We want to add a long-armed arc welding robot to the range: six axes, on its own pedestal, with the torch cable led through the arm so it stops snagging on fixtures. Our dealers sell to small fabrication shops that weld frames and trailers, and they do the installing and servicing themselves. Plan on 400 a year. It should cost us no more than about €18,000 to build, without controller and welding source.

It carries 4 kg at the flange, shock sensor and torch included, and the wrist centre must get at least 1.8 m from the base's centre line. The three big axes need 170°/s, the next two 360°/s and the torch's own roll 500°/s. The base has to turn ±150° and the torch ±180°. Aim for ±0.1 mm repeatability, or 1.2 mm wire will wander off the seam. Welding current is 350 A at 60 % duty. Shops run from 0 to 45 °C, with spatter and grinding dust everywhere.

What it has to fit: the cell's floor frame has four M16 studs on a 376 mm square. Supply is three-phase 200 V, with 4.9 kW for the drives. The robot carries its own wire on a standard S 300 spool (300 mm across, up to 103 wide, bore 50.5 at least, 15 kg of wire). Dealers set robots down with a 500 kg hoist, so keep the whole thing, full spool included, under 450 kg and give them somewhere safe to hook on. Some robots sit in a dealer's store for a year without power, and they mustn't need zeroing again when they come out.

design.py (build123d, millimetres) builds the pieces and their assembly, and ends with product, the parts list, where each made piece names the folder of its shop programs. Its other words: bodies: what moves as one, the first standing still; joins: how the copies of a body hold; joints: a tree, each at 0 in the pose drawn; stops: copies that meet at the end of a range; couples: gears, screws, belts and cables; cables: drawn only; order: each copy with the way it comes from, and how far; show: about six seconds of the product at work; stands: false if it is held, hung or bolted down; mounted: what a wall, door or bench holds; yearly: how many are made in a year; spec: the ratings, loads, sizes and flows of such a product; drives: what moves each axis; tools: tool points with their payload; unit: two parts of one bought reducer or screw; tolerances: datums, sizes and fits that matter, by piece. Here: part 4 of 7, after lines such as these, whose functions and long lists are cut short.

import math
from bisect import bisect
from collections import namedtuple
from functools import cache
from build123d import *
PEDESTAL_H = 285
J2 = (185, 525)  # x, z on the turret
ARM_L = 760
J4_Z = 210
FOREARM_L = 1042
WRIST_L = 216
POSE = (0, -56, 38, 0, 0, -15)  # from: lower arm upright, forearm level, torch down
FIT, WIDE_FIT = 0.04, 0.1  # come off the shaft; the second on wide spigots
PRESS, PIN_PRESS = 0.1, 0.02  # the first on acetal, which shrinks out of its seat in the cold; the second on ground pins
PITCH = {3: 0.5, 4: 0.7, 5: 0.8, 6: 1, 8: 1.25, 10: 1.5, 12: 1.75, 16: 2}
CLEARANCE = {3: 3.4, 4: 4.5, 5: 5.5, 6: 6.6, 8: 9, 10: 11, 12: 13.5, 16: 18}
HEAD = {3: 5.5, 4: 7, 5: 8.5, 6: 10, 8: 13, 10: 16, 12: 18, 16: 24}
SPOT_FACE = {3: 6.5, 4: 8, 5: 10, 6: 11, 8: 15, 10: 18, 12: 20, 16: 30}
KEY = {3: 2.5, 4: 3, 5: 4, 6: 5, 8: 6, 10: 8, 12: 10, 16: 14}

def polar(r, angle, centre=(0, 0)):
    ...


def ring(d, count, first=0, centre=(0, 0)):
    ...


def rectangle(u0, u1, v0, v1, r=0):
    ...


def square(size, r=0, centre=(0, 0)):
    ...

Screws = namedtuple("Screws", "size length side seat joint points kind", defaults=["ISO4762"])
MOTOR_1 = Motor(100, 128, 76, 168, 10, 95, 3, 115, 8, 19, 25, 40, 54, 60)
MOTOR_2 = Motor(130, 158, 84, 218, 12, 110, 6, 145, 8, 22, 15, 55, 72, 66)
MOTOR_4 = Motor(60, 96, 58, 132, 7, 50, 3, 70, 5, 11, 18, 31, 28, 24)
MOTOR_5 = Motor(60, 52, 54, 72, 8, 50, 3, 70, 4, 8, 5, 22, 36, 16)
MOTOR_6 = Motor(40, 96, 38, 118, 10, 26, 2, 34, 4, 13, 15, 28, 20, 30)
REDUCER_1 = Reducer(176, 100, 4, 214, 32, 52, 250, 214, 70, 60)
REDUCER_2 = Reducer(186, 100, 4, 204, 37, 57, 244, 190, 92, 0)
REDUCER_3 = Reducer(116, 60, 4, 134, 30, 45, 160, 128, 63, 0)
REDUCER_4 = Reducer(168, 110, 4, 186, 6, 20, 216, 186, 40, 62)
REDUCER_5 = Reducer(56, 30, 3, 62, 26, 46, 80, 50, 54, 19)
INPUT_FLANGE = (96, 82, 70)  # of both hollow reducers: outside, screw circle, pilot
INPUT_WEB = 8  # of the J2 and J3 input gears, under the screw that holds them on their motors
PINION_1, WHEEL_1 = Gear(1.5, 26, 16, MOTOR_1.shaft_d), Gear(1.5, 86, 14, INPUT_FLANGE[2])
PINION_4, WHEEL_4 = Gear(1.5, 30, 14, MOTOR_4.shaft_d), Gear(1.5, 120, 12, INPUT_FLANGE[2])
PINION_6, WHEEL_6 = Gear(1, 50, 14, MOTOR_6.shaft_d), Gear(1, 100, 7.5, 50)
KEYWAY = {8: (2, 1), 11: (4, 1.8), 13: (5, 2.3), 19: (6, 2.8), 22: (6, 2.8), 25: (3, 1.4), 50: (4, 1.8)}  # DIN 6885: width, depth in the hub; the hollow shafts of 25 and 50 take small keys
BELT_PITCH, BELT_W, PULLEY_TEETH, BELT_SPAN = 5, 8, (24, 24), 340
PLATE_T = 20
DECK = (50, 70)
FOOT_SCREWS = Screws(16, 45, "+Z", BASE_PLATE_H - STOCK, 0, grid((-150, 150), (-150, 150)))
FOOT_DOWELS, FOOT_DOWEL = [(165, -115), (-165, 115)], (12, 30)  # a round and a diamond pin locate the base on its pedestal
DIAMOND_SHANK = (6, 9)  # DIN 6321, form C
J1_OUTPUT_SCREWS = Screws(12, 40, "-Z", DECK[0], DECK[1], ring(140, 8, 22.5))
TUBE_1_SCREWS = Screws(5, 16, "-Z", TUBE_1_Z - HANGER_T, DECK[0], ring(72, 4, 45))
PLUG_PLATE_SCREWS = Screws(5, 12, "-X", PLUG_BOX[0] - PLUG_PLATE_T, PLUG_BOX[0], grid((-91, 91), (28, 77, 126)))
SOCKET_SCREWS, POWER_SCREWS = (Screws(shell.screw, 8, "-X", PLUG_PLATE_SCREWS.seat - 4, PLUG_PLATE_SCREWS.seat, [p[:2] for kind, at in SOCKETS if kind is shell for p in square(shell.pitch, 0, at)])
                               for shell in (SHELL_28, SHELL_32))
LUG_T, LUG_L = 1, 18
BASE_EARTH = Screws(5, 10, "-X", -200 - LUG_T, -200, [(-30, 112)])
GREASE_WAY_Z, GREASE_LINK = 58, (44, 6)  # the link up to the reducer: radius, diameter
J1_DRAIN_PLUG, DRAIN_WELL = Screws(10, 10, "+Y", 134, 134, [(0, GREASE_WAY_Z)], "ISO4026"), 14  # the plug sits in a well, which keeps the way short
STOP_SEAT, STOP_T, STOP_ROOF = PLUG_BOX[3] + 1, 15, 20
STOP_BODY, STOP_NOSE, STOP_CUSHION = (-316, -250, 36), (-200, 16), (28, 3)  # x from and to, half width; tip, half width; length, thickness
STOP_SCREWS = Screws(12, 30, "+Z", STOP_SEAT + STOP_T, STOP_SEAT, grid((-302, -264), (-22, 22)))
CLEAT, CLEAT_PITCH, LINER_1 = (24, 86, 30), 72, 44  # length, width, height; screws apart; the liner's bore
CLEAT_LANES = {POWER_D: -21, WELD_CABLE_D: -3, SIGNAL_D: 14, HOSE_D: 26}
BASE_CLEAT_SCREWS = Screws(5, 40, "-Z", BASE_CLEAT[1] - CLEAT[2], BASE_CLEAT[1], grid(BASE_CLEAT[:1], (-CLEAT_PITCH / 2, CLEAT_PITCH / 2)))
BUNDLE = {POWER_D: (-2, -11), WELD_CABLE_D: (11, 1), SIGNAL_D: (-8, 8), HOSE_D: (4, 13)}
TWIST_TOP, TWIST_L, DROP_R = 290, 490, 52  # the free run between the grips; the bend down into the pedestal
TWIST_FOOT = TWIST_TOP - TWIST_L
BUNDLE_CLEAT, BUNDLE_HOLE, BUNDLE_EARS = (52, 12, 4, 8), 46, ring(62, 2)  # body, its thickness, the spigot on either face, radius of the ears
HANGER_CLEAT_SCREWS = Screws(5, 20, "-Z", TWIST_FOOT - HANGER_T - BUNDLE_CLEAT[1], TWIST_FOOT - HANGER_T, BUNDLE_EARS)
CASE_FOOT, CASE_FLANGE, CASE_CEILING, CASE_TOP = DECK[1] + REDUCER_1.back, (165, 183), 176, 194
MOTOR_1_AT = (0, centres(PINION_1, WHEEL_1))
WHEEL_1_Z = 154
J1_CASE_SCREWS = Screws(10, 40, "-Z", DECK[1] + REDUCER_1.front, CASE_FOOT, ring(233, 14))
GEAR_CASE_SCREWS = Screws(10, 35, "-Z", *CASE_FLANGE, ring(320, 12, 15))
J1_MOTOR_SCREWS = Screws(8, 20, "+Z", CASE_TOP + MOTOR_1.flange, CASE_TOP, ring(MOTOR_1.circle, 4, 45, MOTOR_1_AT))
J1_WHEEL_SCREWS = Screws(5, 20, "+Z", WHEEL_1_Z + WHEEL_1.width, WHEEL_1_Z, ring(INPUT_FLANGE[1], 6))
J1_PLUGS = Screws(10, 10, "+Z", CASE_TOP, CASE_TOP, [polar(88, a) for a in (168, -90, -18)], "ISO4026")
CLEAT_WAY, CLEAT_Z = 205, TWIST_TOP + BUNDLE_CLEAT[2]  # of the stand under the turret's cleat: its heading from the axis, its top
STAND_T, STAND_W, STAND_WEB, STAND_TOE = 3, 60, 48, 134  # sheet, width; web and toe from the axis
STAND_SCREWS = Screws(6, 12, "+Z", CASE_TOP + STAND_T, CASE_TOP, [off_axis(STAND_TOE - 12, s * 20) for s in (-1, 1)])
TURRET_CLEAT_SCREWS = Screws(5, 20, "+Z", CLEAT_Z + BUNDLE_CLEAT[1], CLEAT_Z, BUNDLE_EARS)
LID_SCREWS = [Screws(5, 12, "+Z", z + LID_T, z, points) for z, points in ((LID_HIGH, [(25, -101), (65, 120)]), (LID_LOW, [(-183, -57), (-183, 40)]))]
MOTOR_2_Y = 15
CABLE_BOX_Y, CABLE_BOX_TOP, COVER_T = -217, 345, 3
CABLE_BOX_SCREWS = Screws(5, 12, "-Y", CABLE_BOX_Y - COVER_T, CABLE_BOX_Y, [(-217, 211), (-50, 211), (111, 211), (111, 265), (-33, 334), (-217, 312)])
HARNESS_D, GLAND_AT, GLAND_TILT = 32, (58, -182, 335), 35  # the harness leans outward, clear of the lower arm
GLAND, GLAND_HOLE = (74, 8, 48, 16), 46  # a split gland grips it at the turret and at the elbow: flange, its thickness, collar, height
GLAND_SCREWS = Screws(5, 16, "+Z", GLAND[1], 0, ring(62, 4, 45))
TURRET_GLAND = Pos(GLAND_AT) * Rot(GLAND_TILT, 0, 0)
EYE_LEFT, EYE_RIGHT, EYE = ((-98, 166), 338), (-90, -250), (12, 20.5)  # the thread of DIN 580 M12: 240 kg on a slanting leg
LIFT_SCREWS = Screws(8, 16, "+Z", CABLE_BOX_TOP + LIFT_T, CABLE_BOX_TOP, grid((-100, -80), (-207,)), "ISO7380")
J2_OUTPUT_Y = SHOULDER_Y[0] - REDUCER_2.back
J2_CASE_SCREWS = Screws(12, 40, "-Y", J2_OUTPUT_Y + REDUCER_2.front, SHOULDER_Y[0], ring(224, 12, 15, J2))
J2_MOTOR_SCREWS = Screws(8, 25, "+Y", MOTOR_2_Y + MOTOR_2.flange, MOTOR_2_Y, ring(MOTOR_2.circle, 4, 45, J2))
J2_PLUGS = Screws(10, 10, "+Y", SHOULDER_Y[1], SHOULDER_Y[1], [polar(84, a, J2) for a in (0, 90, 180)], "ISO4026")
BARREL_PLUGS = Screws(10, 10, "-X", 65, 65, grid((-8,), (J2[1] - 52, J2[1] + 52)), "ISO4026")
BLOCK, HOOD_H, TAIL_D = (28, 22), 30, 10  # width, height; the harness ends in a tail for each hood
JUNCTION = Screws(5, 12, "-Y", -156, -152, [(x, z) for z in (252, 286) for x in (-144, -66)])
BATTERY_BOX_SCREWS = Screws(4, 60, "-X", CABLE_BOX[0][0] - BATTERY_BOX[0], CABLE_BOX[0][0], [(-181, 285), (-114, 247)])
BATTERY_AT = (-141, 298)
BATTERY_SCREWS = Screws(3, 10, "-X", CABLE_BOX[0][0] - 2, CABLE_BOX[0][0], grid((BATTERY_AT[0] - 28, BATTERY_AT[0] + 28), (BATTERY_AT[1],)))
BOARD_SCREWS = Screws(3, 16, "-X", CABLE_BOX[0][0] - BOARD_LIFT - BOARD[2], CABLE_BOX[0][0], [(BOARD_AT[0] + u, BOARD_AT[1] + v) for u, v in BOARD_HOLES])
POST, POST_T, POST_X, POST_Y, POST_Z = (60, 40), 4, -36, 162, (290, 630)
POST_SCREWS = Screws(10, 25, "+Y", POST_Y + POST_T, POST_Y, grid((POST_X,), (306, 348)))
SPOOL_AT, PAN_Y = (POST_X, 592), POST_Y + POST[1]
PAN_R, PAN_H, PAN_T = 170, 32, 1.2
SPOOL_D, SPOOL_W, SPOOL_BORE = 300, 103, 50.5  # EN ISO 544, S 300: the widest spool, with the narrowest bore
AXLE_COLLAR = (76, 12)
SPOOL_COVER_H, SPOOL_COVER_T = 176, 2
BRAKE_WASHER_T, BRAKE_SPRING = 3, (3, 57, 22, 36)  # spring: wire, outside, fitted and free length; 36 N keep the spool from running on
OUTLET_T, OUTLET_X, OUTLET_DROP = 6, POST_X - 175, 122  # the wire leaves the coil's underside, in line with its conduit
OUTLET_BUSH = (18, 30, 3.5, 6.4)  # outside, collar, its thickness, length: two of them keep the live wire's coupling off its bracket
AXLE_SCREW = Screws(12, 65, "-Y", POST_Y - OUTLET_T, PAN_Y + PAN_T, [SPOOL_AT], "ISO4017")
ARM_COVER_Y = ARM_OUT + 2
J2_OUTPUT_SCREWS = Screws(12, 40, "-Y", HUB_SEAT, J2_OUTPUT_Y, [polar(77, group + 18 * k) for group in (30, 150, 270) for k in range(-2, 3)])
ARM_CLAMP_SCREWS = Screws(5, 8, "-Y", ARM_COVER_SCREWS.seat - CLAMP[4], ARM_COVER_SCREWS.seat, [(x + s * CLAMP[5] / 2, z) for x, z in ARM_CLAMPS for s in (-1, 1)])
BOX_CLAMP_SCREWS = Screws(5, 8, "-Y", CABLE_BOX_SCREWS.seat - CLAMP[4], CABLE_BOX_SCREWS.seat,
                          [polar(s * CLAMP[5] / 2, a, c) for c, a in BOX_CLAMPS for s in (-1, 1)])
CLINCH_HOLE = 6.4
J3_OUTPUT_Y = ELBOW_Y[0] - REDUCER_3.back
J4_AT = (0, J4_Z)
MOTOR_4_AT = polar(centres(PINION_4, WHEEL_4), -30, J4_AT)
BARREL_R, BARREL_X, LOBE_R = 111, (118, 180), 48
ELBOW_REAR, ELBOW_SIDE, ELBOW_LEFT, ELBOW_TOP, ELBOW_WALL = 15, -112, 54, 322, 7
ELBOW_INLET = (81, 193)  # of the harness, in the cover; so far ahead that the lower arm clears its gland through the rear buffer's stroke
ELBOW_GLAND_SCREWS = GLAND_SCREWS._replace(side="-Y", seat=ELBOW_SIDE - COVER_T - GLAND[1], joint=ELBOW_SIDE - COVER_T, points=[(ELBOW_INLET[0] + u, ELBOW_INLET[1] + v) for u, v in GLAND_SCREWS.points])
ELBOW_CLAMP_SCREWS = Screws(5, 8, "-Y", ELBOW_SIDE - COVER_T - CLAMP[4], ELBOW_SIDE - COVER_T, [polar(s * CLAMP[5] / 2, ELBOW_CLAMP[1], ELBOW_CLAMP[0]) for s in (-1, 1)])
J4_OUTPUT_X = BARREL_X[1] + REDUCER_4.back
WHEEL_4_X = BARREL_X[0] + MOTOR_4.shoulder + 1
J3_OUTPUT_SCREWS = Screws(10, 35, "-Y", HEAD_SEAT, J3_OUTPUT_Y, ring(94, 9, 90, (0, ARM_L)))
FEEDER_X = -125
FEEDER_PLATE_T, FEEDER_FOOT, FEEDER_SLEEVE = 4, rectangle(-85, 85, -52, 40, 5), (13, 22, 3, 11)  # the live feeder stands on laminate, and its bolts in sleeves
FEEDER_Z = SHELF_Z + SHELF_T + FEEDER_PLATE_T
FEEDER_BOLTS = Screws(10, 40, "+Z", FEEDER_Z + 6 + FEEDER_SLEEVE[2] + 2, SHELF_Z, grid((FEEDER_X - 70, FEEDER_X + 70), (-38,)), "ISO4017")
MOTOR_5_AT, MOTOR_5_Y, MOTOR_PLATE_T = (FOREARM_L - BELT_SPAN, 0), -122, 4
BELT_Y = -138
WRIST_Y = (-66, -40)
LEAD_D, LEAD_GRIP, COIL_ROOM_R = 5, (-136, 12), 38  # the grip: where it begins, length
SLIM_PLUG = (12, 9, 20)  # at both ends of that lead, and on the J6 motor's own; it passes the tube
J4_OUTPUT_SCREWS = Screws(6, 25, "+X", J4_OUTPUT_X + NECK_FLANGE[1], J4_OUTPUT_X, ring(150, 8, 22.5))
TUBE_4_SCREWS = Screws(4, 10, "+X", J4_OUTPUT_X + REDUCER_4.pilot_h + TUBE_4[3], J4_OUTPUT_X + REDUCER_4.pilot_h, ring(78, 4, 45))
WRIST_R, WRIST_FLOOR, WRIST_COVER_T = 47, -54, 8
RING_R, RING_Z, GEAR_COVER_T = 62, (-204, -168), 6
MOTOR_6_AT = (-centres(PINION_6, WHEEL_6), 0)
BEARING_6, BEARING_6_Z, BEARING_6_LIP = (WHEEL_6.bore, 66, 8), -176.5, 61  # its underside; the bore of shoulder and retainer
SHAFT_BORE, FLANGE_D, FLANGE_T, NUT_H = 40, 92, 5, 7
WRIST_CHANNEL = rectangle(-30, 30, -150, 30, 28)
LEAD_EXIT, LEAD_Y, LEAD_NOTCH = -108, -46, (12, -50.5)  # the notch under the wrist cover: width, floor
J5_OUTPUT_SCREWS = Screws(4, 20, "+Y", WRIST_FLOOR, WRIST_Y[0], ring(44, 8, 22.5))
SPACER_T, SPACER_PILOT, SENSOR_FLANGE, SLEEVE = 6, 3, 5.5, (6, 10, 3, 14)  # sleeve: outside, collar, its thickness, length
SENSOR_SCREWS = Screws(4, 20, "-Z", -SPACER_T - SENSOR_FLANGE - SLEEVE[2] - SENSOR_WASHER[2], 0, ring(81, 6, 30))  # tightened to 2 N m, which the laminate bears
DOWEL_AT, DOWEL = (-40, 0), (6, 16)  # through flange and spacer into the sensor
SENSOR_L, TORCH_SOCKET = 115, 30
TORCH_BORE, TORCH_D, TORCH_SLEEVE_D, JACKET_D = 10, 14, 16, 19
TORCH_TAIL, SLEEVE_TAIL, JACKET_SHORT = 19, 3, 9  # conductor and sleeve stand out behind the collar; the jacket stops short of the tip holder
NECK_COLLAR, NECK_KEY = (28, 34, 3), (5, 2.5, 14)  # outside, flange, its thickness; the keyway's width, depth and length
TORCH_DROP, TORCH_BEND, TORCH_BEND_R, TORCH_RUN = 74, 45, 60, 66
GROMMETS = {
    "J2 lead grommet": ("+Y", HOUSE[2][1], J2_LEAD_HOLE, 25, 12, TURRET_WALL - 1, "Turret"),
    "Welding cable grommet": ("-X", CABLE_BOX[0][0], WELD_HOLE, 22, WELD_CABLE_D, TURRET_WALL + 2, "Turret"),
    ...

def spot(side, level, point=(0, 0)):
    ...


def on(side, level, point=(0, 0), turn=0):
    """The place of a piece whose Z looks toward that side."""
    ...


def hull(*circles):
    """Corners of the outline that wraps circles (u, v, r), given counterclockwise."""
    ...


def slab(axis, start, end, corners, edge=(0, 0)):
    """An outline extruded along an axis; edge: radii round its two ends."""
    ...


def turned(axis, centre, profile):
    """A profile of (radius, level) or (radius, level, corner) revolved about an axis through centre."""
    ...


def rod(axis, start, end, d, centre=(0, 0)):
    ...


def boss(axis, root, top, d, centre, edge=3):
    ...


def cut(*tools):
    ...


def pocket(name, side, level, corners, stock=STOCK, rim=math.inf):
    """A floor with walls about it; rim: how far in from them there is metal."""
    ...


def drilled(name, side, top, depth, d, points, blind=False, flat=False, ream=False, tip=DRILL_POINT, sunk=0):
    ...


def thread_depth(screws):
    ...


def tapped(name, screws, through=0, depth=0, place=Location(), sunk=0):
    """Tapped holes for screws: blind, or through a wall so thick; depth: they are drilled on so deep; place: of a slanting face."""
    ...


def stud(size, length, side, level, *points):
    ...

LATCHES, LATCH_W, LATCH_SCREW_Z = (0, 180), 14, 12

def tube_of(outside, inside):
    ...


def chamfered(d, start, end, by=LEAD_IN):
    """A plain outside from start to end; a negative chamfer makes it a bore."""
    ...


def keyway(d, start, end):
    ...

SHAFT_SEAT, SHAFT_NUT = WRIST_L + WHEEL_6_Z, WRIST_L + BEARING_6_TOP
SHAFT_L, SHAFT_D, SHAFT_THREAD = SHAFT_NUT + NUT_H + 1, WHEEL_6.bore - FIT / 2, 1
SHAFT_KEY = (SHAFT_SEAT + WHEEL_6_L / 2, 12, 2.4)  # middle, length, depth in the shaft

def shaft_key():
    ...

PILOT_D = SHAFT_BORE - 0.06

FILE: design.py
SPACER = ([(PILOT_D - 1, -SPACER_T - SPACER_PILOT), (PILOT_D, -SPACER_T - SPACER_PILOT + 0.5), (PILOT_D, -SPACER_T), (FLANGE_D, -SPACER_T), (FLANGE_D, 0), (PILOT_D, 0), (PILOT_D, SPACER_PILOT - 0.5), (PILOT_D - 1, SPACER_PILOT)],
          [(33, -SPACER_T - SPACER_PILOT), (33, SPACER_PILOT)])


def make_insulating_spacer():
    with BuildPart() as spacer:
        add(tube_of(*SPACER))
        drilled("sleeves", "+Z", 0, SPACER_T, SLEEVE[0] + 0.2, SENSOR_SCREWS.points)
        drilled("dowel", "+Z", 0, SPACER_T, DOWEL[0] + 0.1, [DOWEL_AT])
    return spacer.part


def sleeve_outline(size, inside):
    """An insulating sleeve stands on its collar."""
    d, collar, t, length = size
    return [(collar, 0), (collar, t), (d, t), (d, length)], [(inside, 0), (inside, length)]


BOLT_SLEEVE, CONDUIT_BUSH, FEEDER_BUSH = sleeve_outline(SLEEVE, 4.2), sleeve_outline(OUTLET_BUSH, 12.2), sleeve_outline(FEEDER_SLEEVE, 10.2)


def sleeve(outline):
    with BuildPart() as part:
        add(tube_of(*outline))
    return part.part


def make_bolt_sleeve():
    return sleeve(BOLT_SLEEVE)


def make_conduit_bush():
    return sleeve(CONDUIT_BUSH)


def make_feeder_sleeve():
    return sleeve(FEEDER_BUSH)


AXLE_L = AXLE_COLLAR[1] + SPOOL_W + BRAKE_WASHER_T + BRAKE_SPRING[2]
AXLE = ([(AXLE_COLLAR[0] - 1, 0), (AXLE_COLLAR[0], 0.5), (AXLE_COLLAR[0], AXLE_COLLAR[1]), (SPOOL_BORE - 0.5, AXLE_COLLAR[1]), (SPOOL_BORE - 0.5, AXLE_L - 2), (SPOOL_BORE - 4.5, AXLE_L)], [(0, 0), (0, AXLE_L)])
SPOOL_NUT = (chamfered(84, 0, 12, 2), [(CLEARANCE[10], 0), (CLEARANCE[10], 12)])
SPOOL_NUT_SCREW = Screws(10, 30, "+Z", AXLE_L + 12, AXLE_L, [(0, 0)])


def make_spool_axle():
    with BuildPart() as axle:
        add(tube_of(*AXLE))
        tapped("axle screw", stud(AXLE_SCREW.size, AXLE_SCREW.length - POST[1] - PAN_T, "-Z", 0, (0, 0)))
        tapped("cap screw", SPOOL_NUT_SCREW)
    return axle.part


def make_spool_cap():
    with BuildPart() as cap:
        add(tube_of(*SPOOL_NUT))
    return cap.part


def make_brake_spring():
    d, outside, fitted, free = BRAKE_SPRING
    return washer(outside - 2 * d, outside, fitted)


# The torch's front pieces stand on the neck's end, z = 0, and point along Z.
# The insulator screws onto the tip holder, and the nozzle onto the insulator.
HOLDER_L, TIP_L, NOZZLE_Z = 46, 36, (2, 86)
HOLDER_THREAD, NOZZLE_THREAD, FINE_PITCH, INSULATOR_L = 14, 20, 1, 22
GAS_WAY, GAS_HOLES = (7, 47), (2, 30)  # diameter, depth; diameter, z
TIP_HOLDER = ([(TORCH_BORE - 1.1, -14), (TORCH_BORE - 0.1, -13.5), (TORCH_BORE - 0.1, 0), (HOLDER_THREAD, 0), (HOLDER_THREAD, INSULATOR_L), (12, INSULATOR_L + 1), (12, HOLDER_L - 0.5), (11, HOLDER_L)],
              [(5, -14), (5, HOLDER_L)])
SKIRT = JACKET_SHORT + 4  # the insulator reaches back over the jacket's end
INSULATOR = ([(23, -SKIRT), (25, 1 - SKIRT), (25, NOZZLE_Z[0]), (NOZZLE_THREAD, NOZZLE_Z[0]), (NOZZLE_THREAD, INSULATOR_L - 0.8), (NOZZLE_THREAD - 1.6, INSULATOR_L)],
             [(JACKET_D + 0.3, -SKIRT), (JACKET_D + 0.3, 0.5 - JACKET_SHORT), (TORCH_SLEEVE_D + 0.3, 0.5 - JACKET_SHORT), (TORCH_SLEEVE_D + 0.3, 0), (HOLDER_THREAD, 0), (HOLDER_THREAD, INSULATOR_L)])
NOZZLE_MOUTH, NOZZLE_TAPPED = [(NOZZLE_THREAD + 0.4, NOZZLE_Z[0]), (NOZZLE_THREAD + 0.4, NOZZLE_Z[0] + 3)], INSULATOR_L + 2
NOZZLE_BORE = [(NOZZLE_THREAD - FINE_PITCH, 54), (16, 68), (16, NOZZLE_Z[1])]
NOZZLE = ([(25, NOZZLE_Z[0]), (25, 56), (19, NOZZLE_Z[1])],
          [*NOZZLE_MOUTH, (NOZZLE_THREAD, NOZZLE_Z[0] + 3.2), (NOZZLE_THREAD, NOZZLE_TAPPED), (NOZZLE_THREAD - FINE_PITCH, NOZZLE_TAPPED), *NOZZLE_BORE])


def make_tip_holder():
    with BuildPart() as holder:
        add(tube_of(*TIP_HOLDER))
        tapped("contact tip", stud(6, 8, "+Z", HOLDER_L, (0, 0)))
        drilled("gas way round the liner", "-Z", TIP_HOLDER[0][0][1], GAS_WAY[1], GAS_WAY[0], [(0, 0)], blind=True)
        for side in ("+X", "+Y"):
            drilled("gas holes", side, 6, 12, GAS_HOLES[0], [(0, GAS_HOLES[1])])
    return holder.part


def make_nozzle_insulator():
    with BuildPart() as insulator:
        add(tube_of(*INSULATOR))
    return insulator.part


def make_nozzle():
    with BuildPart() as nozzle:
        add(tube_of(*NOZZLE))
    return nozzle.part


def torch_path(tail=0, short=0):
    """From the floor of the sensor's socket, or a tail behind it, down and round toward -X."""
    centre = (-TORCH_BEND_R, -TORCH_DROP)
    arc = [spot("Y", 0, polar(TORCH_BEND_R, -a, centre)) for a in (0, TORCH_BEND / 2, TORCH_BEND)]
    end = arc[2] + spot("Y", 0, polar(TORCH_RUN - short, -90 - TORCH_BEND))
    return Wire([Edge.make_line((0, 0, tail), arc[0]), Edge.make_three_point_arc(*arc), Edge.make_line(arc[2], end)])


def swan_neck(outside, inside, tail=0, short=0):
    with BuildPart() as neck:
        with BuildSketch(Plane.XY.offset(tail)):
            Circle(outside / 2)
            Circle(inside / 2, mode=Mode.SUBTRACT)
        sweep(path=torch_path(tail, short))
    return neck.part


def make_torch_neck():
    return swan_neck(TORCH_D, TORCH_BORE, TORCH_TAIL)


def make_neck_jacket():
    return swan_neck(JACKET_D, TORCH_SLEEVE_D, short=JACKET_SHORT)


COLLAR_L = TORCH_SOCKET + NECK_COLLAR[2]
COLLAR = ([(NECK_COLLAR[1] - 2, -COLLAR_L), (NECK_COLLAR[1], 1 - COLLAR_L), (NECK_COLLAR[1], -TORCH_SOCKET), (NECK_COLLAR[0] - FIT, -TORCH_SOCKET), (NECK_COLLAR[0] - FIT, -1), (NECK_COLLAR[0] - 2, 0)],
          chamfered(JACKET_D + 0.1, -COLLAR_L, 0, -0.3))


def make_neck_collar():
    width, depth, length = NECK_KEY
    with BuildPart() as collar:
        add(tube_of(*COLLAR))
        pocket("keyway", "+X", NECK_COLLAR[0] / 2 - depth, rectangle(-width / 2, width / 2, -length - width / 2, width, width / 2), depth)
    return collar.part


# ================================================================ bought parts
@cache
def screw(kind, size, length):
    """Its head bears on z = 0."""
    with BuildPart() as part:
        Cylinder(size / 2, length, align=(Align.CENTER, Align.CENTER, Align.MAX))
        top = {"ISO4762": size, "ISO7380": 0.55 * size, "ISO4026": 0}.get(kind)
        if kind == "ISO4017":
            flats, height = {10: (16, 6.4), 12: (18, 7.5), 16: (24, 10)}[size]
            add(slab("Z", 0, height, ring(flats / math.cos(math.pi / 6), 6)))
        else:
            if kind == "ISO4762":
                Cylinder(HEAD[size] / 2, size, align=(Align.CENTER, Align.CENTER, Align.MIN))
            if kind == "ISO7380":
                add(boss("Z", 0, top, 1.9 * size, (0, 0), 0.45 * size))
            cut(slab("Z", top - 0.45 * size, top, ring((KEY[size] if kind == "ISO4762" else size / 2) / math.cos(math.pi / 6), 6)))
    return part.part


def washer(inside, outside, t):
    with BuildPart() as part:
        Cylinder(outside / 2, t, align=(Align.CENTER, Align.CENTER, Align.MIN))
        Hole(inside / 2)
    return part.part


def nut(size, flats, height):
    with BuildPart() as part:
        add(slab("Z", 0, height, ring(flats / math.cos(math.pi / 6), 6)))
        Hole(size / 2)
    return part.part


def pin(d, length):
    with BuildPart() as part:
        Cylinder(d / 2, length, align=(Align.CENTER, Align.CENTER, Align.MIN))
    return part.part


def o_ring(seal):
    with BuildPart() as part:
        Torus(sum(seal) / 2, seal[1] / 2)
    return part.part


def lip_seal(size):
    shaft, outside, width = size
    with BuildPart() as seal:
        add(tube_of([(outside + 0.3, 0), (outside + 0.3, width)], [(shaft + 2, 0), (shaft + 2, width / 2), (shaft - 0.4, width * 0.75), (shaft + 2, width)]))
    return seal.part


def bearing_ring(inner):
    small, large, width = BEARING_6
    r, back = (small + large) / 4 + (-0.04 if inner else 0.04), (small if inner else large) / 2
    with BuildPart() as race:
        add(turned("Z", (0, 0), [(back, 0), (r, 0), (r, width / 2 - 2), (r + 2, width / 2), (r, width / 2 + 2), (r, width), (back, width)]))
    return race.part


def threads(size, points, top, depth):
    """Tapped holes of a bought part, from top down (up, if depth is negative)."""
    return [{"male": False, "d": size, "pitch": PITCH[size], "from": [*p, top], "to": [*p, top - depth]} for p in points]


def bored(listed):
    cut(*(Solid.make_cylinder(t["d"] / 2, math.dist(t["from"], t["to"]), Plane(t["from"], z_dir=Vector(t["to"]) - Vector(t["from"]))) for t in listed))


def flange_threads(m):
    return threads(m.screw, ring(m.circle, 4, 45), 0, m.flange) if m in (MOTOR_5, MOTOR_6) else []


def end_thread(m):
    return [] if m is MOTOR_5 else threads({MOTOR_4: 5, MOTOR_6: 4}.get(m, 8), [(0, 0)], m.shaft_l, 0.8 * m.shaft_d + 3)


def plug_of(m):
    """Where a motor's leads end: across, along."""
    return m.side / 2 + (4 if m is MOTOR_6 else m.side / 9), -0.62 * m.body


def stator(m):
    half, notch = m.side / 2, m.circle / 2 * math.sqrt(0.5) - HEAD[m.screw] / 2 - 1.5
    quarter = [(half, -notch + 3, 2), (half, notch - 3, 2), (notch + 3, notch - 1, 2), (notch - 1, notch + 3, 2)]
    fluted = [(*polar(math.hypot(u, v), math.degrees(math.atan2(v, u)) + a), r) for a in (0, 90, 180, 270) for u, v, r in (quarter[1], quarter[2], quarter[3], (notch - 3, half, 2))]
    reach, middle = plug_of(m)
    with BuildPart() as motor:
        add(slab("Z", -m.flange, 0, square(m.side, m.side / 9)))
        add(slab("Z", -m.body, -m.flange, square(m.side - 1, 5) if flange_threads(m) else fluted))
        add(boss("Z", -m.body, -m.body - 0.4 * (m.length - m.body), max(0.9 * m.side, m.cap_d + 1), (0, 0), 2))  # brake
        add(boss("Z", -m.body, -m.length, m.cap_d, (0, 0), m.cap_d / 14))  # encoder
        add(rod("Z", 0, m.pilot_h, m.pilot_d - FIT / 2))
        add(slab("Y", -reach, 0, rectangle(-m.side / 6, m.side / 6, middle - m.side / 6, middle + m.side / 6, 3)))  # plug
        cut(rod("Z", -16 - m.rotor_l, -14, m.rotor_d + 1), rod("Z", -m.length + 8, m.pilot_h, m.shaft_d + 4.1))
        if flange_threads(m):
            bored(flange_threads(m))
        else:
            cut(*(rod("Z", -m.flange, 0, CLEARANCE[m.screw], p) for p in ring(m.circle, 4, 45)))
    return motor.part


def rotor(m):
    width, depth = KEYWAY[m.shaft_d]
    with BuildPart() as part:
        add(rod("Z", -m.length + 8.2, m.shoulder - 0.5 * (m is MOTOR_5), m.shaft_d + 4))
        add(rod("Z", -15 - m.rotor_l, -15, m.rotor_d))
        add(tube_of(chamfered(m.shaft_d - FIT / 2, 0, m.shaft_l), [(0, 0), (0, m.shaft_l)]))
        add(slab("Z", m.shoulder + 1, m.shaft_l - 1, rectangle(0, m.shaft_d / 2 + depth - 0.2, -width / 2 + 0.01, width / 2 - 0.01)))  # key
        if end_thread(m):
            bored(end_thread(m))
    return part.part


def about(screws, centre=(0, 0)):
    return [(u - centre[0], v - centre[1]) for u, v in screws.points]

def output_threads(screws, centre=(0, 0)):
    return threads(screws.size, about(screws, centre), 0, thread_depth(screws) + 1)


OUTPUT_THREADS = {REDUCER_1: output_threads(J1_OUTPUT_SCREWS), REDUCER_2: output_threads(J2_OUTPUT_SCREWS), REDUCER_3: output_threads(J3_OUTPUT_SCREWS, (0, ARM_L)),
                  REDUCER_4: output_threads(J4_OUTPUT_SCREWS) + threads(4, TUBE_4_SCREWS.points, REDUCER_4.pilot_h, 9), REDUCER_5: output_threads(J5_OUTPUT_SCREWS)}
INPUT_FACE = {REDUCER_1: WHEEL_1_Z - DECK[1], REDUCER_4: J4_OUTPUT_X - WHEEL_4_X - WHEEL_4.width}
INPUT_THREADS = {r: threads(5, ring(INPUT_FLANGE[1], 6), -face, -10) for r, face in INPUT_FACE.items()}
INPUT_D = {REDUCER_1: 74, REDUCER_2: 24, REDUCER_3: 24, REDUCER_4: 74, REDUCER_5: 25}
GREASE_WAYS = {REDUCER_1: ring(2 * GREASE_LINK[0], 4), REDUCER_2: ring(84, 4, 45), REDUCER_3: ring(42, 2)}


def reducer_case(r, screws, centre=(0, 0)):
    spigot, body = (d - (FIT / 2 if d < 180 else FIT if r.bore else WIDE_FIT) for d in (r.spigot_d, r.body_d))
    with BuildPart() as case:
        add(tube_of([(spigot - 1, -r.length), (spigot, -r.length + 0.5), (spigot, -r.back), (r.flange_d, -r.back), (r.flange_d, -r.front), (body, -r.front), (body, -3.5), (body - 1, -3)],
                    [(r.spigot_d - 16, -r.length), (r.spigot_d - 16, -r.back + 3), (r.output_d + 0.1, -r.back + 3), (r.output_d + 0.1, -3)] if r.spigot_d < r.output_d + 10 else
                    [(r.output_d + 0.1, -r.length), (r.output_d + 0.1, -3)]))
        cut(*(rod("Z", -r.back, -r.front, CLEARANCE[screws.size], p) for p in about(screws, centre)))
    return case.part


def reducer_output(r):
    back, seat = -r.length + 3, INPUT_D[r] + 0.1
    tail = [(r.spigot_d - 16.1, back), (r.spigot_d - 16.1, -r.back + 3.1), (r.output_d, -r.back + 3.1)] if r.spigot_d < r.output_d + 10 else [(r.output_d, back)]
    with BuildPart() as output:
        add(tube_of(tail + [(r.output_d, 0), (r.pilot_d - FIT / 2, 0), (r.pilot_d - FIT / 2, r.pilot_h - 0.5), (r.pilot_d - FIT / 2 - 1, r.pilot_h)],
                    [(seat, back), (seat, -14.1), (seat + 3, -14.1), (seat + 3, -9), (r.bore, -9), (r.bore, r.pilot_h)]))
        bored(OUTPUT_THREADS[r])
        for p in GREASE_WAYS.get(r, []):
            cut(rod("Z", back, r.pilot_h, GREASE_LINK[1], p))
    return output.part


def hollow_input(r):
    face, (outside, circle, pilot) = -INPUT_FACE[r], INPUT_FLANGE
    with BuildPart() as part:
        add(tube_of([(pilot - FIT / 2, face - 5), (pilot - FIT / 2, face), (outside, face), (outside, face + 11), (INPUT_D[r], face + 11), (INPUT_D[r], -14), (INPUT_D[r] + 3, -14), (INPUT_D[r] + 3, -9.1)], [(r.bore + 1, face - 5), (r.bore + 1, -9.1)]))
        bored(INPUT_THREADS[r])
    return part.part


def input_gear(r, m, motor_face):
    """Sits on the motor's keyed shaft, screwed against its shoulder; its teeth, in the reducer, aren't drawn."""
    start, end, tip, d = motor_face + m.shoulder, motor_face + m.shaft_l, -12, INPUT_D[r]
    with BuildPart() as gear:
        add(tube_of([(36, start), (36, end + 4), (d, end + 4), (d, tip - 1), (d - 2, tip)],
                    [(m.shaft_d + 1, start), (m.shaft_d, start + 0.5), (m.shaft_d, end + 0.5), (CLEARANCE[8], end + 0.5), (CLEARANCE[8], end + INPUT_WEB), (SPOT_FACE[8], end + INPUT_WEB), (SPOT_FACE[8], tip)]))
        cut(keyway(m.shaft_d, start, end))
    return gear.part


PULLEY_Z, PULLEY_HUB = (WRIST_Y[0] - MOTOR_5_Y + MOTOR_5.shoulder - 0.5, 17.5), 36  # behind the J5 output face, length; diameter


def make_wave_generator():
    """Its pulley sits on a key, against a shoulder."""
    d, seat, end = INPUT_D[REDUCER_5], -PULLEY_Z[0], -sum(PULLEY_Z)
    width, depth = KEYWAY[d]
    with BuildPart() as shaft:
        add(tube_of([(d - 1, end), (d - FIT / 2, end + 0.5), (d - FIT / 2, seat), (d + 4, seat), (d + 4, seat + 5), (d, seat + 5), (d, -9.1)], [(REDUCER_5.bore, end), (REDUCER_5.bore, -9.1)]))
        add(slab("Z", end + 1, seat - 1, rectangle(d / 2 - 1, d / 2 + depth - 0.2, 0.01 - width / 2, width / 2 - 0.01)))  # key
    return shaft.part


def pulley_radius(count):
    return (count * BELT_PITCH / math.pi - 0.85) / 2


def pulley_thread(bore_d):
    return [{"male": False, "d": 3, "pitch": PITCH[3], "from": [PULLEY_HUB / 2, 0, 2.8], "to": [bore_d / 2 - 0.3, 0, 2.8]}]


def pulley(count, bore_d):
    r, length = pulley_radius(count), PULLEY_Z[1]
    gaps = [polar(radius, 360 * (k + part) / count) for k in range(count) for radius, part in ((r, -0.2), (r, 0.2), (r - 1.2, 0.34), (r - 1.2, 0.66))]
    with BuildPart() as part:
        add(slab("Z", length - 11, length - 1, gaps))
        add([rod("Z", 0, length - 12, PULLEY_HUB), rod("Z", length - 12, length - 11, 2 * r + 5), rod("Z", length - 1, length, 2 * r + 5)])
        cut(rod("Z", 0, length, bore_d), keyway(bore_d, 0, length).rotate(Axis.Z, -90))
        bored(pulley_thread(bore_d))
    return part.part


def make_belt():
    def loop(more):
        return slab("Y", BELT_Y - BELT_W / 2, BELT_Y + BELT_W / 2, hull(*((x, 0, pulley_radius(n) + more) for x, n in zip((MOTOR_5_AT[0], FOREARM_L), PULLEY_TEETH))))

    with BuildPart() as belt:
        add(loop(1.2))
        cut(loop(0))
    return belt.part


def make_shaft_key():
    floor = WHEEL_6.bore / 2 - SHAFT_KEY[2]
    with BuildPart() as key:
        add(slab("X", floor, floor + KEYWAY[WHEEL_6.bore][0], shaft_key()))
    return key.part


def make_eyebolt():  # DIN 580 M12; its ring is shimmed into the plane of the sling
    with BuildPart() as eye:
        add([rod("Z", -EYE[1], 0, EYE[0]), boss("Z", 0, 10, 30, (0, 0))])
        with Locations(Location((0, 0, 27), (0, 90, 0))):
            Torus(21, 6)
    return eye.part


def buffer(d, height, size, length):
    with BuildPart() as part:
        add([boss("Z", 0, height, d, (0, 0)), rod("Z", -length, 0, size)])
    return part.part


def bush(hole, inside, length, barb):
    """Its collar lies on z = 0; the barb is at its far end."""
    with BuildPart() as part:
        add(tube_of([(hole - 0.6, -length), (hole + 2 * barb, 1.2 - length), (hole + 2 * barb, 1.5 - length), (hole, 1.5 - length), (hole, 0), (hole + 4, 0), (hole + 4, 1), (hole + 3, 1.5)],
                    chamfered(inside, -length, 1.5, -0.7)))
    return part.part


def grommet(frame, name):
    side, level, point, hole, d, wall, casting = GROMMETS[name]
    return frame * on(side, level, point) * bush(hole + 0.2, d, wall + 1.5, max(0.4, hole / 40))


def make_gland():  # its halves are drawn shut, as one piece
    flange, t, collar, high = GLAND
    with BuildPart() as gland:
        add([boss("Z", 0, t, flange, (0, 0), 1), boss("Z", 0, high, collar, (0, 0), 2), rod("Z", -COVER_T, 0, GLAND_HOLE - 0.4)])
        cut(tube_of(chamfered(HARNESS_D - 0.4, -COVER_T, high, -2), [(0, -COVER_T), (0, high)]), *(rod("Z", 0, t, CLEARANCE[GLAND_SCREWS.size], p) for p in GLAND_SCREWS.points))
    return gland.part


def make_cleat():  # its halves are drawn shut, as one piece
    """It stands on z = 0; the cables run along X."""
    length, width, high = CLEAT
    with BuildPart() as cleat:
        add(slab("Z", 0, high, rectangle(-length / 2, length / 2, -width / 2, width / 2, 3)))
        cut(*(rod("X", -length / 2, length / 2, d - 0.4, (y, high / 2)) for d, y in CLEAT_LANES.items()))
        cut(*(rod("Z", 0, high, CLEARANCE[5], (0, s * CLEAT_PITCH / 2)) for s in (-1, 1)))
    return cleat.part


def make_bundle_cleat():  # its halves are drawn shut, as one piece, without their own screws
    """The cables run along Z, from z = 0. A spigot on either face lets it lie on a sheet or under one, the same way up."""
    body, t, spigot, ear = BUNDLE_CLEAT
    length = t + 2 * spigot
    with BuildPart() as cleat:
        add(tube_of(chamfered(BUNDLE_HOLE - 0.4, 0, length), [(0, 0), (0, length)]))
        add(slab("Z", spigot, spigot + t, hull((*BUNDLE_EARS[0], ear), (0, 0, body / 2), (*BUNDLE_EARS[1], ear), (0, 0, body / 2))))
        cut(*(rod("Z", 0, length, d - 0.4, p) for d, p in BUNDLE.items()))
        cut(*(rod("Z", 0, length, CLEARANCE[5], p) for p in BUNDLE_EARS))
    return cleat.part


def make_stop_cushion():
    with BuildPart() as cushion:
        Box(STOP_CUSHION[0], STOP_T - 1, STOP_CUSHION[1], align=(Align.CENTER, Align.CENTER, Align.MIN))
    return cushion.part


def make_wrist_grommet():
    """It slides into its notch, and the cover squeezes it."""
    (width, floor), outside, inside = LEAD_NOTCH, -WRIST_R, WRIST_CHANNEL[0][0] + 1
    with BuildPart() as part:
        add([slab("X", x0, x1, rectangle(floor, WRIST_Y[1] + 0.3, LEAD_EXIT - half, LEAD_EXIT + half))
             for x0, x1, half in ((outside - 2, outside, width / 2 + 2), (outside, inside, width / 2 + 0.2), (inside, inside + 2, width / 2 + 2))])
        cut(rod("X", outside - 2, inside + 2, LEAD_D, (LEAD_Y, LEAD_EXIT)))
    return part.part


def socket(shell):  # pins and key aren't drawn
    with BuildPart() as part:
        add([slab("Z", 0, 4, square(shell.flange, 4)), rod("Z", -20, 0, shell.hole - 0.7), rod("Z", 0, 24, shell.thread)])
        cut(rod("Z", 10, 24, shell.thread - 6.5), *(rod("Z", 0, 4, CLEARANCE[shell.screw], p) for p in square(shell.pitch)))
    return part.part


def make_diamond_pin():
    d, high = FOOT_DOWEL[0], FOOT_DOWEL[1] - PLATE_T
    with BuildPart() as part:
        add([pin(d, high), rod("Z", -DIAMOND_SHANK[1], 0, DIAMOND_SHANK[0] + PIN_PRESS)])
        cut(*(slab("Z", 2, high, [(s * d, t * d), (0, t * d), (0, t * d * 0.62), (s * d, -t * d * 0.55)]) for s in (-1, 1) for t in (-1, 1)))
    return part.part


def p_clip(size):
    """Its foot lies on z = 0 round the screw; the lead runs along X."""
    d, reach, breadth, t = size
    with BuildPart() as clip:
        add([slab("Z", 0, t, rectangle(-breadth / 2, breadth / 2, -breadth / 2, reach)), rod("X", -breadth / 2, breadth / 2, d + 2 * t + 0.2, (reach, d / 2 + t + 0.2))])
        cut(rod("X", -breadth / 2, breadth / 2, d, (reach, d / 2 + t + 0.2)), rod("Z", 0, t, CLEARANCE[4]))
    return clip.part


def make_lug():
    """Its barrel points along X."""
    with BuildPart() as lug:
        add([slab("Z", 0, LUG_T, hull((0, 0, 5), (9, 0, 2.5))), rod("X", 9, LUG_L, 5, (0, 2.6))])
        Hole(2.65)
    return lug.part


def make_clinch_nut():
    with BuildPart() as part:
        add([rod("Z", 0, 2, 8.7), rod("Z", -0.9, 0, CLINCH_HOLE)])
        Hole(2.5)
    return part.part


def make_feeder_nut():
    with BuildPart() as part:
        add([nut(10, 16, 8.4), washer(10, 15, 11.4)])
    return part.part


def make_union():
    with BuildPart() as union:
        add([rod("Z", -20, 16, 12), slab("Z", 0, 5, ring(17 / math.cos(math.pi / 6), 6))])
        cut(rod("Z", -20, 16, 6))
    return union.part


def make_conduit_union():
    """Its mouth is flared for the wire, which comes off the whole width of the coil."""
    with BuildPart() as union:
        add(make_union())
        cut(turned("Z", (0, 0), [(0, -20), (5, -20), (3, -15), (0, -15)]))
    return union.part


def junction(frame, screws, first=0, size=BLOCK):  # drawn with its plugs in, as one piece
    """A connector block on two of the screws. A large one carries the harness's hood, a small one a slim plug on either side."""
    (a, b), (width, height) = screws.points[first:first + 2], size
    pitch, (wide, high, long) = math.dist(a, b), SLIM_PLUG
    with BuildPart() as block:
        add([slab("Z", 0, 4, rectangle(-width / 2, width / 2, -pitch / 2 - 7, pitch / 2 + 7, 3)), slab("Z", 0, height, rectangle(1 - width / 2, width / 2 - 1, -pitch / 2 + 8, pitch / 2 - 8, 2))])
        if size == BLOCK:
            add(slab("Z", height, height + HOOD_H, rectangle(2 - width / 2, width / 2 - 2, -pitch / 2 + 9, pitch / 2 - 9, 4), (0, 3)))
        else:
            add(slab("X", 1 - width / 2 - long, width / 2 - 1 + long, rectangle(-wide / 2, wide / 2, (height - high) / 2, (height + high) / 2, 2)))
        cut(*(rod("Z", 0, 4, CLEARANCE[screws.size], (0, s * pitch / 2)) for s in (-1, 1)))
    return frame * on(screws.side, screws.joint, ((a[0] + b[0]) / 2, (a[1] + b[1]) / 2), 90 * (a[1] == b[1])) * block.part


def make_battery():
    with BuildPart() as pack:
        add([slab("Z", 0, 2, rectangle(-32, 32, -5, 5, 2)), slab("Z", 0, 18, rectangle(-24, 24, -9, 9, 3), (0, 2))])
        cut(*(rod("Z", 0, 2, CLEARANCE[3], p) for p in about(BATTERY_SCREWS, BATTERY_AT)))
    return pack.part


def make_spool():
    r = SPOOL_D / 2
    with BuildPart() as spool:
        add(turned("Z", (0, 0), [(SPOOL_BORE / 2, 0), (r, 0), (r, 4), (100, 4), (100, SPOOL_W - 4), (r, SPOOL_W - 4), (r, SPOOL_W), (SPOOL_BORE / 2, SPOOL_W)]))
        cut(*(slab("Z", 8, SPOOL_W, [(*polar(d, a + s), 5) for d, s in ((50, -20), (96, -24), (96, 24), (50, 20))]) for a in range(0, 360, 60)))
    return spool.part


def make_wire_coil():
    return washer(200, SPOOL_D - 12, SPOOL_W - 8)


def make_latch():  # drawn shut, as one piece
    """On the pan's rim at +X; its foot lies in the cover's notch, and its hook draws the shoulder down."""
    over = PAN_H + SPOOL_COVER_T
    with BuildPart() as latch:
        add(slab("Y", -LATCH_W / 2, LATCH_W / 2, [(PAN_R, 5), (PAN_R + 2, 5), (PAN_R + 2, 18), (PAN_R + 10, 18), (PAN_R + 10, 62, 2), (PAN_R + 6, 62), (PAN_R + 6, over + 3), (PAN_R - 3, over + 3), (PAN_R - 3, over),
                              (PAN_R + 5.5, over), (PAN_R + 5.5, PAN_H - 2), (PAN_R, PAN_H - 2)]))
        cut(rod("X", PAN_R, PAN_R + 2, 3.2, (0, LATCH_SCREW_Z)))
    return latch.part


def make_tapping_screw():
    with BuildPart() as part:
        add([rod("Z", -6.5, 0, 2.9), boss("Z", 0, 2.2, 5.6, (0, 0), 1)])
    return part.part


def make_feeder():
    """Stands on z = 0; the wire runs along X at the height of J4."""
    line = J4_Z - FEEDER_Z
    with BuildPart() as feeder:
        add(slab("Z", 0, 6, FEEDER_FOOT))
        add(slab("Y", -26, 34, rectangle(-80, 80, 4, 126, 12), (4, 4)))
        add(boss("Y", 30, 50, 70, (24, 76), 4))  # gearbox
        add(turned("Y", (24, 76), [(0, 48), (50, 48, 4), (50, 80, 6), (22, 82), (20, 90, 3), (0, 90)]))  # flat motor
        add([rod("X", 78, 112, 38, (0, line)), rod("X", -104, -78, 24, (0, line))])  # torch socket, wire inlet
        add(slab("Y", -38, -24, rectangle(2, 36, line - 13, line + 13, 4)))  # covered current terminal and gas inlet
        add([boss("Z", 124, 152, 16, (x, -8)) for x in (-38, 38)])  # roll pressure knobs
        cut(*(rod("Z", 0, 6, FEEDER_SLEEVE[0] + 0.5, p) for p in about(FEEDER_BOLTS, (FEEDER_X, 0))))
    return feeder.part


# The sensor's body is dead: the current passes from the cable's pin to the neck through a lined brass core, and the clamp screws bear on the plug's housing and the neck's collar.
# A key turns the plug with the sensor, and its screw stands in a groove, so that neither hangs on friction
PLUG_D, PLUG_GROOVE, PLUG_KEY = 30, (25, 6.4), (5, 2.5, 24)  # groove: floor's diameter, width; keyway: width, depth, length
SENSOR_CLAMPS = [(-16, FLANGE_D / 2, PLUG_D / 2), (-SENSOR_L + 14, 27, (NECK_COLLAR[0] - FIT) / 2)]  # z, outside and inside radius
SENSOR_THREADS = [{"male": False, "d": 6, "pitch": 1, "from": [-outer - 1, 0, z], "to": [0.6 - inner, 0, z]} for z, outer, inner in SENSOR_CLAMPS]
CORE_Z, CORE_D, GAS_BORE = (TORCH_SOCKET - SENSOR_L, -TORCH_SOCKET), 20, 8  # the liner's ends


def make_shock_sensor():  # drawn rigid, with its contact springs and gas seals left out
    r, bore_r, (width, depth, length) = FLANGE_D / 2, NECK_COLLAR[0] / 2, NECK_KEY
    with BuildPart() as sensor:
        add(turned("Z", (0, 0), [(SHAFT_BORE / 2, 0), (r, 0), (r, -26, 3), (r - 6, -36, 3), (33, -38), (32, -56), (29, -58), (29, -63), (35, -65, 1), (24, -SENSOR_L, 3), (bore_r + 0.5, -SENSOR_L), (bore_r, 0.5 - SENSOR_L),
                                 (bore_r, CORE_Z[1]), (PLUG_D / 2, CORE_Z[1]), (PLUG_D / 2, -SPACER_PILOT - 0.5), (SHAFT_BORE / 2, -SPACER_PILOT - 0.5)]))
        add(slab("Z", CORE_Z[0] - length, CORE_Z[0], rectangle(bore_r - depth + 0.2, bore_r + 1, 0.01 - width / 2, width / 2 - 0.01)))  # keys
        add(slab("Z", CORE_Z[1], CORE_Z[1] + PLUG_KEY[2], rectangle(PLUG_D / 2 - PLUG_KEY[1] + 0.2, PLUG_D / 2 + 1, 0.05 - PLUG_KEY[0] / 2, PLUG_KEY[0] / 2 - 0.05)))
        for u, v in SENSOR_SCREWS.points:
            cut(rod("Z", -SENSOR_FLANGE, 0, SLEEVE[0] + 0.2, (u, v)), slab("Z", -50, -SENSOR_FLANGE, hull((u, v, SLEEVE[1] / 2 + 0.5), (1.3 * u, 1.3 * v, SLEEVE[1] / 2 + 2))))
        cut(rod("Z", -SENSOR_FLANGE - 1, 0, DOWEL[0] + 2 * PIN_PRESS, DOWEL_AT))
        bored(SENSOR_THREADS)
    return sensor.part


def make_sensor_liner():
    low, high = CORE_Z
    with BuildPart() as liner:
        add(tube_of([(NECK_COLLAR[0], low), (NECK_COLLAR[0], high)], [(TORCH_SLEEVE_D + 0.2, low), (TORCH_SLEEVE_D + 0.2, low + 4), (CORE_D, low + 4), (CORE_D, high - 2), (TORCH_D + 0.2, high - 2), (TORCH_D + 0.2, high)]))
    return liner.part


def make_sensor_core():
    (low, high), d, deep = CORE_Z, TORCH_D + 0.1, TORCH_TAIL + 0.5
    with BuildPart() as core:
        add(tube_of([(CORE_D, low + 4), (CORE_D, high - 2)], [(d, low + 4), (d, low + deep), (GAS_BORE, low + deep), (GAS_BORE, high - deep), (d, high - deep), (d, high - 2)]))
    return core.part


PLUG_TOP, PLUG_END = 140, -SPACER_T - TORCH_SOCKET


def make_torch_plug():
    d, middle, (floor, wide), (width, depth, length) = PLUG_D - 0.1, SENSOR_CLAMPS[0][0] - SPACER_T, PLUG_GROOVE, PLUG_KEY
    with BuildPart() as plug:
        add(tube_of([(d - 2, PLUG_END), (d, PLUG_END + 1), (d, SHAFT_L + 3), (54, SHAFT_L + 3), (54, SHAFT_L + 10), (42, SHAFT_L + 18), (42, PLUG_TOP - 22), (34, PLUG_TOP)], [(TORCH_D, PLUG_END), (TORCH_D, PLUG_TOP)]))
        cut(turned("Z", (0, 0), rectangle(floor / 2, PLUG_D / 2, middle - wide / 2, middle + wide / 2)))
        cut(slab("Z", PLUG_END, PLUG_END + length + 1, rectangle(PLUG_D / 2 - depth, PLUG_D / 2, -width / 2, width / 2)))
    return plug.part


def make_torch_pin():
    with BuildPart() as part:
        add(tube_of(chamfered(TORCH_D, PLUG_END - TORCH_TAIL, PLUG_TOP), [(GAS_BORE, PLUG_END - TORCH_TAIL), (GAS_BORE, PLUG_TOP)]))
    return part.part


def make_contact_tip():
    with BuildPart() as tip:
        add(tube_of([(6, -8), (6, 0), (8, 0), (8, TIP_L - 10), (5, TIP_L)], [(1.3, -8), (1.3, TIP_L)]))
    return tip.part


BASE = Pos(0, 0, PEDESTAL_H) * Rot(0, 0, -90)
TURRET = BASE * Rot(0, 0, POSE[0])
ARM = TURRET * Pos(J2[0], 0, J2[1]) * Rot(0, POSE[1], 0)
ELBOW = ARM * Pos(0, 0, ARM_L) * Rot(0, POSE[2], 0)
FOREARM = ELBOW * Pos(0, 0, J4_Z) * Rot(POSE[3], 0, 0)
HAND = FOREARM * Pos(FOREARM_L, 0, 0) * Rot(0, POSE[4], 0)
FLANGE = HAND * Pos(0, 0, -WRIST_L) * Rot(0, 0, POSE[5])
FRAMES = {"base": BASE, "turret": TURRET, "lower arm": ARM, "elbow": ELBOW, "forearm": FOREARM, "wrist": HAND, "flange": FLANGE, "J1 input": TURRET, "J4 input": ELBOW}


def meshed(small, large, toward, turn=0):
    """The angle of a pinion whose teeth fall between its wheel's."""
    return toward + 180 - (0.5 - (toward - turn) * large.teeth / 360 % 1) * 360 / small.teeth


GEAR_1, GEAR_2, GEAR_4 = BASE * on("-Z", DECK[1]), TURRET * on("-Y", J2_OUTPUT_Y, J2), ELBOW * on("+X", J4_OUTPUT_X, J4_AT)
GEAR_3, GEAR_5 = ELBOW * on("-Y", J3_OUTPUT_Y), FOREARM * on("+Y", WRIST_Y[0], (FOREARM_L, 0))
SHAFT_1 = TURRET * on("-Z", CASE_TOP, MOTOR_1_AT, -meshed(PINION_1, WHEEL_1, 90))
SHAFT_2, SHAFT_3 = TURRET * on("-Y", MOTOR_2_Y, J2), ELBOW * on("-Y", 0)
SHAFT_4 = ELBOW * on("+X", BARREL_X[0], MOTOR_4_AT, meshed(PINION_4, WHEEL_4, -30))
SHAFT_5 = FOREARM * on("-Y", MOTOR_5_Y, MOTOR_5_AT)
SHAFT_6 = HAND * on("-Z", RING_Z[1], MOTOR_6_AT, -meshed(PINION_6, WHEEL_6, 180, POSE[5]))
PULLEYS = [FOREARM * on("-Y", WRIST_Y[0] - PULLEY_Z[0], (x, 0), 90) for x in (MOTOR_5_AT[0], FOREARM_L)]
PAN_AT = TURRET * on("+Y", PAN_Y, SPOOL_AT)
SPOOL = PAN_AT * Pos(0, 0, PAN_T + AXLE_COLLAR[1])
OUTLET_FACES = (OUTLET_X - OUTLET_T - OUTLET_BUSH[2], OUTLET_X + OUTLET_BUSH[2])
FEEDER = ELBOW * Pos(FEEDER_X, 0, FEEDER_Z)
BUNDLE_ENDS = (HANGER_CLEAT_SCREWS.seat - BUNDLE_CLEAT[2], TURRET_CLEAT_SCREWS.seat + BUNDLE_CLEAT[2])
BUNDLE_CLEATS = [BASE * Pos(0, 0, BUNDLE_ENDS[0]), TURRET * Pos(0, 0, TWIST_TOP)]
GLANDS = [TURRET * TURRET_GLAND, ELBOW * on("-Y", ELBOW_GLAND_SCREWS.joint, ELBOW_INLET)]
CLINCHED = {"Cable box cover": (TURRET, "+Y", CABLE_BOX_Y, BOX_CLAMP_SCREWS.points), "Arm cover": (ARM, "+Y", ARM_COVER_Y, ARM_CLAMP_SCREWS.points),
            "Elbow cover": (ELBOW, "+Y", ELBOW_SIDE, ELBOW_GLAND_SCREWS.points + ELBOW_CLAMP_SCREWS.points), "Cleat stand": (TURRET, "-Z", CLEAT_Z - STAND_T, TURRET_CLEAT_SCREWS.points),
            "Cleat hanger": (BASE, "+Z", TWIST_FOOT, HANGER_CLEAT_SCREWS.points)}
WHEEL_6_AT = FLANGE * Pos(0, 0, SHAFT_SEAT)
SENSOR = FLANGE * Pos(0, 0, -SPACER_T)
TORCH = SENSOR * Pos(0, 0, TORCH_SOCKET - SENSOR_L)
TIP = TORCH * Pos(torch_path() @ 1) * Rot(0, 180 + TORCH_BEND, 0)
END_WASHERS = {1: (8.4, 24, 4), 4: (5.3, 15, 2.5), 6: (4.3, 18, 2)}


def end_screw(m, gear, axis, length):
    return Screws(end_thread(m)[0]["d"], length, "+Z", m.shoulder + gear.width + END_WASHERS[axis][2], m.shaft_l, [(0, 0)])


def input_screw(m):
    return Screws(8, 25, "+Z", m.shaft_l + INPUT_WEB, m.shaft_l, [(0, 0)])


# name: body, frame, pattern
# Cap screws are 12.9. Those of drives, flanges, pulleys and the cleat stand, and the lock nut, go in with thread lock; grease plugs with thread sealant.
SCREWS = {
    "Foot screw": ("base", BASE, FOOT_SCREWS),
    "J1 output screw": ("base", BASE, J1_OUTPUT_SCREWS),
    "J1 tube screw": ("base", BASE, TUBE_1_SCREWS),
    "Connector plate screw": ("base", BASE, PLUG_PLATE_SCREWS),
    "Socket screw": ("base", BASE, SOCKET_SCREWS),
    "Power socket screw": ("base", BASE, POWER_SCREWS),
    "Base earth screw": ("base", BASE, BASE_EARTH),
    "Stop plate screw": ("base", BASE, STOP_SCREWS),
    "J1 drain plug": ("base", BASE, J1_DRAIN_PLUG),
    "Base cleat screw": ("base", BASE, BASE_CLEAT_SCREWS),
    "Hanger cleat screw": ("base", BASE, HANGER_CLEAT_SCREWS),
    "J1 case screw": ("turret", TURRET, J1_CASE_SCREWS),

    "Gear case screw": ("turret", TURRET, GEAR_CASE_SCREWS),
    "J1 motor screw": ("turret", TURRET, J1_MOTOR_SCREWS),
    "J1 grease plug": ("turret", TURRET, J1_PLUGS),
    "Stand screw": ("turret", TURRET, STAND_SCREWS),
    "Turret cleat screw": ("turret", TURRET, TURRET_CLEAT_SCREWS),
    "J1 wheel screw": ("J1 input", TURRET, J1_WHEEL_SCREWS),
    "J1 pinion screw with thread lock": ("J1 rotor", SHAFT_1, end_screw(MOTOR_1, PINION_1, 1, 16)),
    "Front lid screw": ("turret", TURRET, LID_SCREWS[0]),
    "Rear lid screw": ("turret", TURRET, LID_SCREWS[1]),
    "Cable box screw": ("turret", TURRET, CABLE_BOX_SCREWS),
    "Box clamp screw": ("turret", TURRET, BOX_CLAMP_SCREWS),
    "Turret junction screw": ("turret", TURRET, JUNCTION),
    "Turret gland screw": ("turret", GLANDS[0], GLAND_SCREWS),
    "Lifting bracket screw with thread lock": ("turret", TURRET, LIFT_SCREWS),
    "Battery box screw": ("turret", TURRET, BATTERY_BOX_SCREWS),
    "Battery screw": ("turret", TURRET, BATTERY_SCREWS),
    "Board screw": ("turret", TURRET, BOARD_SCREWS),
    "Post screw with thread lock": ("turret", TURRET, POST_SCREWS),
    "Axle screw": ("turret", TURRET, AXLE_SCREW),
    "Spool cap screw": ("turret", PAN_AT * Pos(0, 0, PAN_T), SPOOL_NUT_SCREW),
    "J2 case screw": ("turret", TURRET, J2_CASE_SCREWS),
    "J2 motor screw": ("turret", TURRET, J2_MOTOR_SCREWS),
    "J2 grease plug": ("turret", TURRET, J2_PLUGS),
    "Barrel plug": ("turret", TURRET, BARREL_PLUGS),
    "J2 input screw with thread lock": ("J2 rotor", SHAFT_2, input_screw(MOTOR_2)),
